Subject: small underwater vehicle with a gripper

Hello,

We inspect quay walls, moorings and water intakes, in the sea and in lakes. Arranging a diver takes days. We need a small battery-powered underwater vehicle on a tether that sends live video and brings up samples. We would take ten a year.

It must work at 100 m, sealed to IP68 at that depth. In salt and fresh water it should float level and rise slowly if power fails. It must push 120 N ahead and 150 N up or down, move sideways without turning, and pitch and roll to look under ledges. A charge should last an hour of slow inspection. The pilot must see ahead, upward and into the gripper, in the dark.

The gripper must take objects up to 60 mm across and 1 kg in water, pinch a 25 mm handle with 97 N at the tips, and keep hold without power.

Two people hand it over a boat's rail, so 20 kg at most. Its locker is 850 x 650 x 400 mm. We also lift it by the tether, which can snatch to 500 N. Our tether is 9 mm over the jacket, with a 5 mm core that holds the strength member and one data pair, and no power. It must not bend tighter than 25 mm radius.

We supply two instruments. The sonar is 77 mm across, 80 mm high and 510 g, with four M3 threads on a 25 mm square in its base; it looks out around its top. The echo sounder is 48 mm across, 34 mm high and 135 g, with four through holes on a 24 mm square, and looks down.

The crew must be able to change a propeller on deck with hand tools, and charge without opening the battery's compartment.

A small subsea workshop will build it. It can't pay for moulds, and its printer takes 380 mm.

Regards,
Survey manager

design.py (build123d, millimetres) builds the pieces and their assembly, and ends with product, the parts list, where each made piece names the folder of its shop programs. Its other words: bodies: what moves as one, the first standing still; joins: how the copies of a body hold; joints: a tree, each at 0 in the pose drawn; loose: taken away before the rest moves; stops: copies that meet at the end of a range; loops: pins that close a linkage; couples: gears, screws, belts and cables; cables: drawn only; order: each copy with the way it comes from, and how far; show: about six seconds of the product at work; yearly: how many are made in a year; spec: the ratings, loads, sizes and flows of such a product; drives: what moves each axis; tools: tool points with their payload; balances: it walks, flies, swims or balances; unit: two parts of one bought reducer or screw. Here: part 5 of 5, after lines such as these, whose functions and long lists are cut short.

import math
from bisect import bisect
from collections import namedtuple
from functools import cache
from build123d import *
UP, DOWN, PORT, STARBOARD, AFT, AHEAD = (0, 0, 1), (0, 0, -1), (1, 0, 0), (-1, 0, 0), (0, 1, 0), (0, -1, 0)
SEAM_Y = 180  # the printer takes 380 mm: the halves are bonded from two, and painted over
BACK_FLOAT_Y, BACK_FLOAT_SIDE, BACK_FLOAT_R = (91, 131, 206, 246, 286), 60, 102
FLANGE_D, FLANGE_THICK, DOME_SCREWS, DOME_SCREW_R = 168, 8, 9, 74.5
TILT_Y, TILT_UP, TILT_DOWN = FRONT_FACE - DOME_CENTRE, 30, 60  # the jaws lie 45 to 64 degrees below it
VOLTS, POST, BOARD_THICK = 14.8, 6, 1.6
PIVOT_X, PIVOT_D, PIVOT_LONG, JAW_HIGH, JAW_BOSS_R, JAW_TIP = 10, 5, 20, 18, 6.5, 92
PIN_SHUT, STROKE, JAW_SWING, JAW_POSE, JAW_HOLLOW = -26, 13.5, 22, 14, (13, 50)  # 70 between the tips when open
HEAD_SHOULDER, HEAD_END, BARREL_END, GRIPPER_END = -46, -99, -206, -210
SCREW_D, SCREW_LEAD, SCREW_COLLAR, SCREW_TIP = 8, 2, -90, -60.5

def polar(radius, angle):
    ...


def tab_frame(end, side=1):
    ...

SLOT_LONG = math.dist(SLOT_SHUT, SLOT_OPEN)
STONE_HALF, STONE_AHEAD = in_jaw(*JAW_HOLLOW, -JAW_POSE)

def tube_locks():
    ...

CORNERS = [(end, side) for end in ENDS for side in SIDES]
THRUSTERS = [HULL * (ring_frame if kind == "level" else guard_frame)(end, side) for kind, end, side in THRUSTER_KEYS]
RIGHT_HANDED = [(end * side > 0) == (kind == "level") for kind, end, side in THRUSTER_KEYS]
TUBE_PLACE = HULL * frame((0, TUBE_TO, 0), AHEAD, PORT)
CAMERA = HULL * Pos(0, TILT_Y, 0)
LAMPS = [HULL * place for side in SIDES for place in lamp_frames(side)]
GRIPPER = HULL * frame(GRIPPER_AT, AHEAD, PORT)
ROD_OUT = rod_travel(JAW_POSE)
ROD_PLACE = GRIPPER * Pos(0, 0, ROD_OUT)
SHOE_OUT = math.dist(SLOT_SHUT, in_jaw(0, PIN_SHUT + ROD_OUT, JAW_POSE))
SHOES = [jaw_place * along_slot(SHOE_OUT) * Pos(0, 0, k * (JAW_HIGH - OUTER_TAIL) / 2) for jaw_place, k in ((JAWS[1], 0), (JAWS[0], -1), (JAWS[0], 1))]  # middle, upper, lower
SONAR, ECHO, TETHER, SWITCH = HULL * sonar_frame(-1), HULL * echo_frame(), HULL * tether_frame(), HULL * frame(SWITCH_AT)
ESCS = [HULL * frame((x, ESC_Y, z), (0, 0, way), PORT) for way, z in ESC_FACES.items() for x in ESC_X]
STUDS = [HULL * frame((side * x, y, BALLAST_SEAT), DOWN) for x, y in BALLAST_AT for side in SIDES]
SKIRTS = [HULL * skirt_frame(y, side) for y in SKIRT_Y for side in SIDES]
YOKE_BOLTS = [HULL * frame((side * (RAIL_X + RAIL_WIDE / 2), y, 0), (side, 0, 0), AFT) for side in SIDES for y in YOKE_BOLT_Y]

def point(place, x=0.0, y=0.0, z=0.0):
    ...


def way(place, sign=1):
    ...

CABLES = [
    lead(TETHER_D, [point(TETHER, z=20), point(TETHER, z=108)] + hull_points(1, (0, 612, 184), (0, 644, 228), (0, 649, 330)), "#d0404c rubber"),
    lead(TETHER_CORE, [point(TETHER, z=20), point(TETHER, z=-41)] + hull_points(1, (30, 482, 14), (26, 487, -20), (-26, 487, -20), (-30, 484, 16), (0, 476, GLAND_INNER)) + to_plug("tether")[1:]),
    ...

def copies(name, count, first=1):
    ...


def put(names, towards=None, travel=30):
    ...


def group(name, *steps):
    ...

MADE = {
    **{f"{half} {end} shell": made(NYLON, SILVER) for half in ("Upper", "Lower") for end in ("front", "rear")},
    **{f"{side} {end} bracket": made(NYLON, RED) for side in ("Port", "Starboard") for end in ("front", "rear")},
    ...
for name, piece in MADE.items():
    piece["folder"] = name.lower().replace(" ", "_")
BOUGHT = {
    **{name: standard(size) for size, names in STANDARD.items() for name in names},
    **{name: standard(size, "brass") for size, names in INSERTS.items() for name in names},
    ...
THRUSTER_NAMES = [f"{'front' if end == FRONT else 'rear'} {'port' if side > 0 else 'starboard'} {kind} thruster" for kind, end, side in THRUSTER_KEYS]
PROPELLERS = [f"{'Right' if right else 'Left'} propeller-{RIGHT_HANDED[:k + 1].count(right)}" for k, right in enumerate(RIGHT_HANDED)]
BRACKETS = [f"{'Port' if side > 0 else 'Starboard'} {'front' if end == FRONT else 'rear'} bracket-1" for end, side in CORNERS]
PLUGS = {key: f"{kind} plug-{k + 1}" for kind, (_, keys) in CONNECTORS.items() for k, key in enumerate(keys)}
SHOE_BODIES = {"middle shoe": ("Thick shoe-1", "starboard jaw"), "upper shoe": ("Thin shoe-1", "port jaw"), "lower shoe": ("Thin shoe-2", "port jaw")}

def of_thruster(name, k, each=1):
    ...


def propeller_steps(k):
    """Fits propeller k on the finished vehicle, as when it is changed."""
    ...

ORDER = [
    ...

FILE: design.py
    group("front end", put("Front flange-1"), put("Nose key-1", UP, 10), put(copies("Flange O-ring", 2), AFT, 25), put("@camera mount", AFT, 80), put("Camera ring-1", AHEAD, 45), put(copies("Camera ring screw", 3), AFT, 40),
          put("Dome O-ring-1", AHEAD, 15), put("Dome-1", AHEAD, 45), put("Dome ring-1", AHEAD, 85), put(copies("Dome washer", DOME_SCREWS), AHEAD, 10), put(copies("Dome screw", DOME_SCREWS), AHEAD, 40)),

    group("port jaw", put("Port jaw-1"), put("Thin shoe-1", UP, 10), put("Thin shoe-2", DOWN, 10)),
    group("starboard jaw", put("Starboard jaw-1"), put("Thick shoe-1", UP, 15)),
    group("push rod", put("Push rod-1"), put(["Lead nut-1", "Lead screw-1"], AFT, 40), put("@starboard jaw", STARBOARD, 40), put("@port jaw", PORT, 40), put("Jaw pin-1", UP, 25)),
    group("gripper cap", put("Gripper cap-1"), put("Barrel O-ring-2", AHEAD, 12), put("Gripper penetrator O-ring-1", AFT, 10), put("Gripper penetrator-1", AFT, 25)),
    group("gripper motor", put("Motor mount-1"), put(["Gearmotor-1", "Gearmotor shaft-1"], AFT, 20), put(copies("Motor screw", 2), AHEAD, 50), put("Keeper washer-1", AHEAD, 30), put("Gripper board-1", AFT, 10)),
    group("gripper", put("Gripper head-1"), put("Rod O-ring-1", AHEAD, 70), put("Rod O-ring-2", AFT, 50), put("Guide bush-1", AHEAD, 65), put("Barrel O-ring-1", AFT, 50),
          put("@push rod", AHEAD, 120), put(copies("Pivot screw", 2), UP, 35),
          put(["Thrust bearing inner ring-1", "Thrust bearing outer ring-1"], AFT, 20), put("Coupling-1", AFT, 15), put("Coupling pin-1", PORT, 20),
          put("@gripper motor", AFT, 45), put("Mount peg screw-1", UP, 12), put("Mount peg screw-2", DOWN, 12), put("Coupling screw-1", UP, 15),
          put("Gripper barrel-1", AFT, 150), put("@gripper cap", AFT, 30), put("Cap peg screw-1", UP, 12), put("Cap peg screw-2", DOWN, 12)),
    group("keel", put("Keel bar-1"), put("Gripper clamp-1", DOWN, 20), put(copies("Clamp screw", 2), UP, 30)),
    group("tether", put("Tether sleeve-1"), put("Tether boot-1", way(TETHER), 35)),
    group("upper shell", put("Upper rear shell-1"), put("Upper front shell-1", AHEAD, 20), *(put(f"Lug insert-{j + 1}", (side, 0, 0), 12) for j, (_, side) in enumerate(CORNERS)),
          *(put(f"Tab insert-{j + 1}", way(tab_frame(*c)), 10) for j, c in enumerate(CORNERS)),
          put(["Main switch-1", "Switch knob-1"], UP, 25), put("Switch nut-1", DOWN, 15), *(put(copies("Shoulder float", 2, first), DOWN, 95) for first in (1, 3)),
          put([*copies("Wing float", 2), "Stern float-1"], DOWN, 50)),
    group("lower shell", put("Lower rear shell-1"), put("Lower front shell-1", AHEAD, 20), put(copies("Shell insert", 6), UP, 12), put(copies("Weight insert", 4), DOWN, 15),
          put(["Trim weight-1", "Light trim weight-1"], DOWN, 20), put(copies("Weight screw", 4), DOWN, 30), put(copies("Ballast insert", len(STUDS)), DOWN, 45),
          put(copies("Ballast stud", len(STUDS)), DOWN, 45)),

    put("Tube-1"), put("Cord guide-1", DOWN, 15), put("@rear end", AFT, 350), *(put(f"Lock screw-{k + 1}", way(TUBE_PLACE * p), 40) for k, p in enumerate(tube_locks())),
    put(copies("Lower cradle", 2), DOWN, 75), put(copies("Upper cradle", 2), UP, 70), put(copies("Cradle bolt", 4), UP, 60),
    put(copies("Rail", 2), UP, 80), put(copies("Cradle screw", 4), DOWN, 35),
    put("Tether yoke-1", UP, 90), *(step for k, p in enumerate(YOKE_BOLTS) for step in (put(f"Yoke bolt-{k + 1}", way(p), 30), {"put": [f"Yoke nut-{k + 1}"], "path": [way(p, -7.5), (0, 0, -90)]})),
    *(put(name, UP, 100) for name in copies("Back float", len(BACK_FLOAT_Y)) + copies("Tail float", 4)),
    put("@upper shell", UP, 140), put(copies("Rail washer", 6), UP, 160), put(copies("Rail screw", 6), UP, 160),
    *(step for j, (end, side) in enumerate(CORNERS) for step in (
        put(f"@bracket {j + 1}", (0.6 * side, 0.8 * end, 0), 90), put(f"Web washer-{j + 1}", (side, 0, 0), 60), put(f"Web screw-{j + 1}", (side, 0, 0), 60), put(f"Lug washer-{j + 1}", (side, 0, 0), 10),
        put(f"Lug screw-{j + 1}", (side, 0, 0), 25), put(f"Tab screw-{j + 1}", way(tab_frame(end, side)), 18))),
    put([name for key, name in PLUGS.items() if key not in ("tether", "gripper")], AFT, 15),
    put("@tether", way(TETHER), 35), {"put": ["Tether nut-1"], "path": [way(TETHER, -12.5), (0, 0, -130)]}, {"put": [PLUGS["tether"]], "path": [(0, 29, 0), (0, 0, -130)]},
    put("@lower shell", DOWN, 120), put(copies("Shell washer", 6), UP, 200), put(copies("Shell screw", 6), UP, 200), put("@keel", DOWN, 30), put(copies("Keel bolt", 2), DOWN, 45),
    put("@gripper", AHEAD, 130), put("Pinch screw-1", DOWN, 35), *({"put": [name], "path": [(0, 15, 0), (0, 0, -90)]} for name in (PLUGS["gripper"], "Charging cap-1")),
    put("Battery-1", AHEAD, 240), put("@gate 1", AHEAD, 50), put(copies("Gate screw", 2), AHEAD, 50),
    put("Nose plug-1", AHEAD, 50), put("@front end", AHEAD, 40), {"put": ["Locking cord-1"], "in_place": "threaded"},
    *(step for k in range(len(THRUSTERS)) for step in propeller_steps(k)),
    put(copies("Ballast disc", len(STUDS)), DOWN, 90), put(copies("Ballast nut", len(STUDS)), DOWN, 90), put("Stone-1", UP, 70),
]

JOINS = [
    ["Upper front shell-1", "Upper rear shell-1", "glue"], ["Lower front shell-1", "Lower rear shell-1", "glue"],
    *([name, "Lower front shell-1" if k < 2 else "Lower rear shell-1", "press"] for k, name in enumerate(copies("Shell insert", 6))),
    *([name, "Lower rear shell-1", "press"] for name in copies("Weight insert", 4)),
    *([name, "Lower front shell-1" if p.position.Y < SEAM_Y else "Lower rear shell-1", "press"] for name, p in zip(copies("Ballast insert", len(STUDS)), STUDS)),
    *([name, "Port rear bracket-1", "press"] for name in copies("Echo sounder insert", 4)),
    *([name, "Upper rear shell-1", "press"] for name in copies("Lug insert", 4)),
    *([name, "Upper front shell-1" if k < 2 else "Upper rear shell-1", "press"] for k, name in enumerate(copies("Tab insert", 4))),
    *([name, "Tube-1", "clamp"] for name in copies("Upper cradle", 2)), *([name, "Tube-1", "glue"] for name in copies("Back float", len(BACK_FLOAT_Y)) + copies("Tail float", 4)),
    *([name, "Upper rear shell-1", "glue"] for name in [*copies("Wing float", 2), "Stern float-1"]), *([name, f"Wing float-{k % 2 + 1}", "glue"] for k, name in enumerate(copies("Shoulder float", 4))),
    *([f"Gate pad-{n}", f"Battery gate-{n}", "glue"] for n in (1, 2)), *([name, f"Bulkhead-{k // 3 + 1}", "glue"] for k, name in enumerate(copies("Window pad", 6))),
    ["Leak probe-1", "Bulkhead-1", "glue"], ["Leak probe-2", "Rear flange-1", "glue"], ["Nose key-1", "Front flange-1", "press"],
    ["Cord guide-1", "Tube-1", "glue"], ["Tether boot-1", "Tether sleeve-1", "glue"], ["Nose plug-1", "Nose socket-1", "snap"],
    *(join for k in range(len(THRUSTERS)) for join in (
        [f"Motor stem-{k + 1}", f"Motor base-{k + 1}", "glue"], [f"Stator-{k + 1}", f"Motor stem-{k + 1}", "glue"], [f"Thruster shaft-{k + 1}", f"Rotor-{k + 1}", "press"],
        *([name, f"Motor stem-{k + 1}", "press"] for name in of_thruster("Sleeve bearing", k, 2)),
        *([name, f"Duct-{k + 1}", "press"] for name in of_thruster("Pad insert", k, 4) + of_thruster("Tail insert", k, 2)))),
    *(join for j in range(2) for join in ([f"Lamp body-{2 * j + 1}", BRACKETS[j], "clamp"], [f"Lamp body-{2 * j + 2}", f"Lamp cap-{j + 1}", "clamp"])),
    *([name, "Tray-1", "glue"] for name in [*copies("Speed controller", len(ESCS)), *copies("Wall pad", len(SKIRTS)), "Board pad-1"]),
    ["Camera insert-1", "Camera cradle-1", "press"], ["Servo output-1", "Camera cradle-1", "glue"],
    *([name, f"Bulkhead-{k // 2 + 1}", "press"] for k, name in enumerate(copies("Gate insert", 4))),
    *([f"Lamp board-{k + 1}", f"Lamp body-{k + 1}", "glue"] for k in range(len(LAMPS))),  # thermal adhesive, as under the speed controllers
    *([f"Reflector-{k + 1}", f"Lamp body-{k + 1}", "glue"] for k in range(len(LAMPS))),
    ["Gripper barrel-1", "Gripper clamp-1", "clamp"], ["Guide bush-1", "Gripper head-1", "press"], ["Jaw pin-1", "Push rod-1", "press"], ["Coupling pin-1", "Coupling-1", "press"],
    ["Thrust bearing inner ring-1", "Lead screw-1", "press"], ["Gripper board-1", "Gearmotor-1", "solder"],
]

THRUSTER_SPEED = 3300 * 6  # degrees a second
THRUST, TIP_FORCE = 50, 97  # newtons
TETHER_PULL = 500  # newtons: lifted from the sea with the shell still full, and snatched
ROD_FORCE, ROD_SPEED = 600, 8.3  # at the driver's limit: 145 N at the tips when shut, 100 N at a gap of 25, and 58 N wide open
GRIP_SHUT, GRIP_OPEN = -ROD_OUT, STROKE - ROD_OUT
PIN_AT = point(ROD_PLACE, z=PIN_SHUT)
WORK = [({"grip": GRIP_OPEN, "camera tilt": TILT_DOWN}, 1.0), ({"stone": 70}, 0.4), ({"grip": GRIP_SHUT, "camera tilt": -TILT_UP}, 1.7),
        ({"grip": GRIP_OPEN, "camera tilt": TILT_DOWN}, 1.7), ({"stone": 0}, 0.4), ({"grip": 0, "camera tilt": 0}, 1.0)]

product = {
    "name": "Tethered observation ROV with gripper",
    "yearly": 10,
    "pieces": {**MADE, **BOUGHT},
    "bodies": {
        "hull": ["Tube-1"],
        **{name: [f"Rotor-{k + 1}", PROPELLERS[k], f"Thruster shaft-{k + 1}", f"Shaft collar-{k + 1}", f"Collar screw-{k + 1}", *of_thruster("Propeller screw", k, 2)] for k, name in enumerate(THRUSTER_NAMES)},
        "camera": ["Camera cradle-1", "Camera-1", "Camera socket-1", "Camera insert-1", "Camera pivot-1", "Servo output-1", *copies("Camera screw", 4)],
        "lead screw": ["Lead screw-1", "Coupling-1", "Coupling pin-1", "Coupling screw-1", "Gearmotor shaft-1", "Thrust bearing inner ring-1"],
        "push rod": ["Push rod-1", "Lead nut-1", "Jaw pin-1"],
        "port jaw": ["Port jaw-1"], "starboard jaw": ["Starboard jaw-1"], **{name: [copy] for name, (copy, _) in SHOE_BODIES.items()}, "stone": ["Stone-1"],
    },
    "joins": JOINS,
    "joints": [
        *({"name": name, "type": "hinge", "on": "hull", "moves": name, "at": point(place), "axis": way(place)} for name, place in zip(THRUSTER_NAMES, THRUSTERS)),
        {"name": "camera tilt", "type": "hinge", "on": "hull", "moves": "camera", "at": point(CAMERA), "axis": PORT, "range": [-TILT_UP, TILT_DOWN]},
        {"name": "grip", "type": "slide", "on": "hull", "moves": "push rod", "at": PIN_AT, "axis": AHEAD, "range": [GRIP_SHUT, GRIP_OPEN]},
        {"name": "lead screw", "type": "hinge", "on": "hull", "moves": "lead screw", "at": point(GRIPPER, z=HEAD_END), "axis": AHEAD},
        *({"name": name, "type": "hinge", "on": "hull", "moves": name, "at": point(GRIPPER, side * PIVOT_X), "axis": (0, 0, side), "range": [-JAW_POSE, JAW_SWING - JAW_POSE]}
          for name, side in (("port jaw", 1), ("starboard jaw", -1))),
        *({"name": name, "type": "slide", "on": on, "moves": name, "at": point(place), "axis": tuple(Plane(place).y_dir), "range": [-SHOE_OUT, SLOT_LONG - SHOE_OUT]}
          for (name, (_, on)), place in zip(SHOE_BODIES.items(), SHOES)),
        {"name": "stone", "type": "slide", "on": "hull", "moves": "stone", "at": point(GRIPPER, z=STONE_AHEAD), "axis": UP, "range": [0, 70], "loose": True},
    ],
    "loops": [{"between": [name, "push rod"], "at": point(place), "axis": UP} for name, place in zip(SHOE_BODIES, SHOES)],
    "couples": [{"follows": "lead screw", "drive": "grip", "ratio": -360 / SCREW_LEAD, "between": ["Lead screw-1", "Lead nut-1"], "unit": True}],
    "stops": [{"joint": "grip", "at": GRIP_SHUT, "between": ["Port jaw-1", "Starboard jaw-1"]}, {"joint": "grip", "at": GRIP_OPEN, "between": ["Thick shoe-1", "Starboard jaw-1"]}],
    "drives": [
        *({"joint": name, "by": [f"Stator-{k + 1}", f"Rotor-{k + 1}"], "rated": 0.5, "peak": 0.65, "speed": THRUSTER_SPEED, "brake": False} for k, name in enumerate(THRUSTER_NAMES)),
        {"joint": "camera tilt", "by": ["Servo case-1", "Servo output-1"], "rated": 0.15, "peak": 0.3, "speed": 60, "brake": False},
        {"joint": "grip", "by": ["Gearmotor-1", "Gearmotor shaft-1"], "rated": ROD_FORCE, "peak": ROD_FORCE, "speed": ROD_SPEED, "brake": False},
    ],
    "tools": [{"on": "Gripper head-1", "at": point(GRIPPER, z=STONE_AHEAD), "payload_kg": 1}],
    "balances": True,
    "cables": CABLES,
    "order": ORDER,
    "show": [
        {"light": True, "seconds": 0.3},
        *({"move": {**move, **{name: 480 * (k + 1) * (1 if right else -1) for name, right in zip(THRUSTER_NAMES, RIGHT_HANDED)}}, "seconds": seconds} for k, (move, seconds) in enumerate(WORK)),
    ],
    "spec": {
        "grams": 16500, "volts": VOLTS, "ip": 68,
        "work": [{"drive": "grip", "by": "motor", "out": "port jaw", "travel": JAW_SWING, "newtons": TIP_FORCE * JAW_TIP, "rated": ROD_FORCE}],
        "loads": [*({"on": f"Duct-{k + 1}", "newtons": THRUST, "way": way(THRUSTERS[k], -1)} for k in (0, 5)),
                  *({"on": "Tether sleeve-1", "newtons": newtons, "way": towards, "at": point(TETHER, z=80)}  # hanging from it, and pulled sideways
                    for newtons, towards in ((TETHER_PULL, (0, *polar(1, 27))), (150, PORT)))],
    },
}
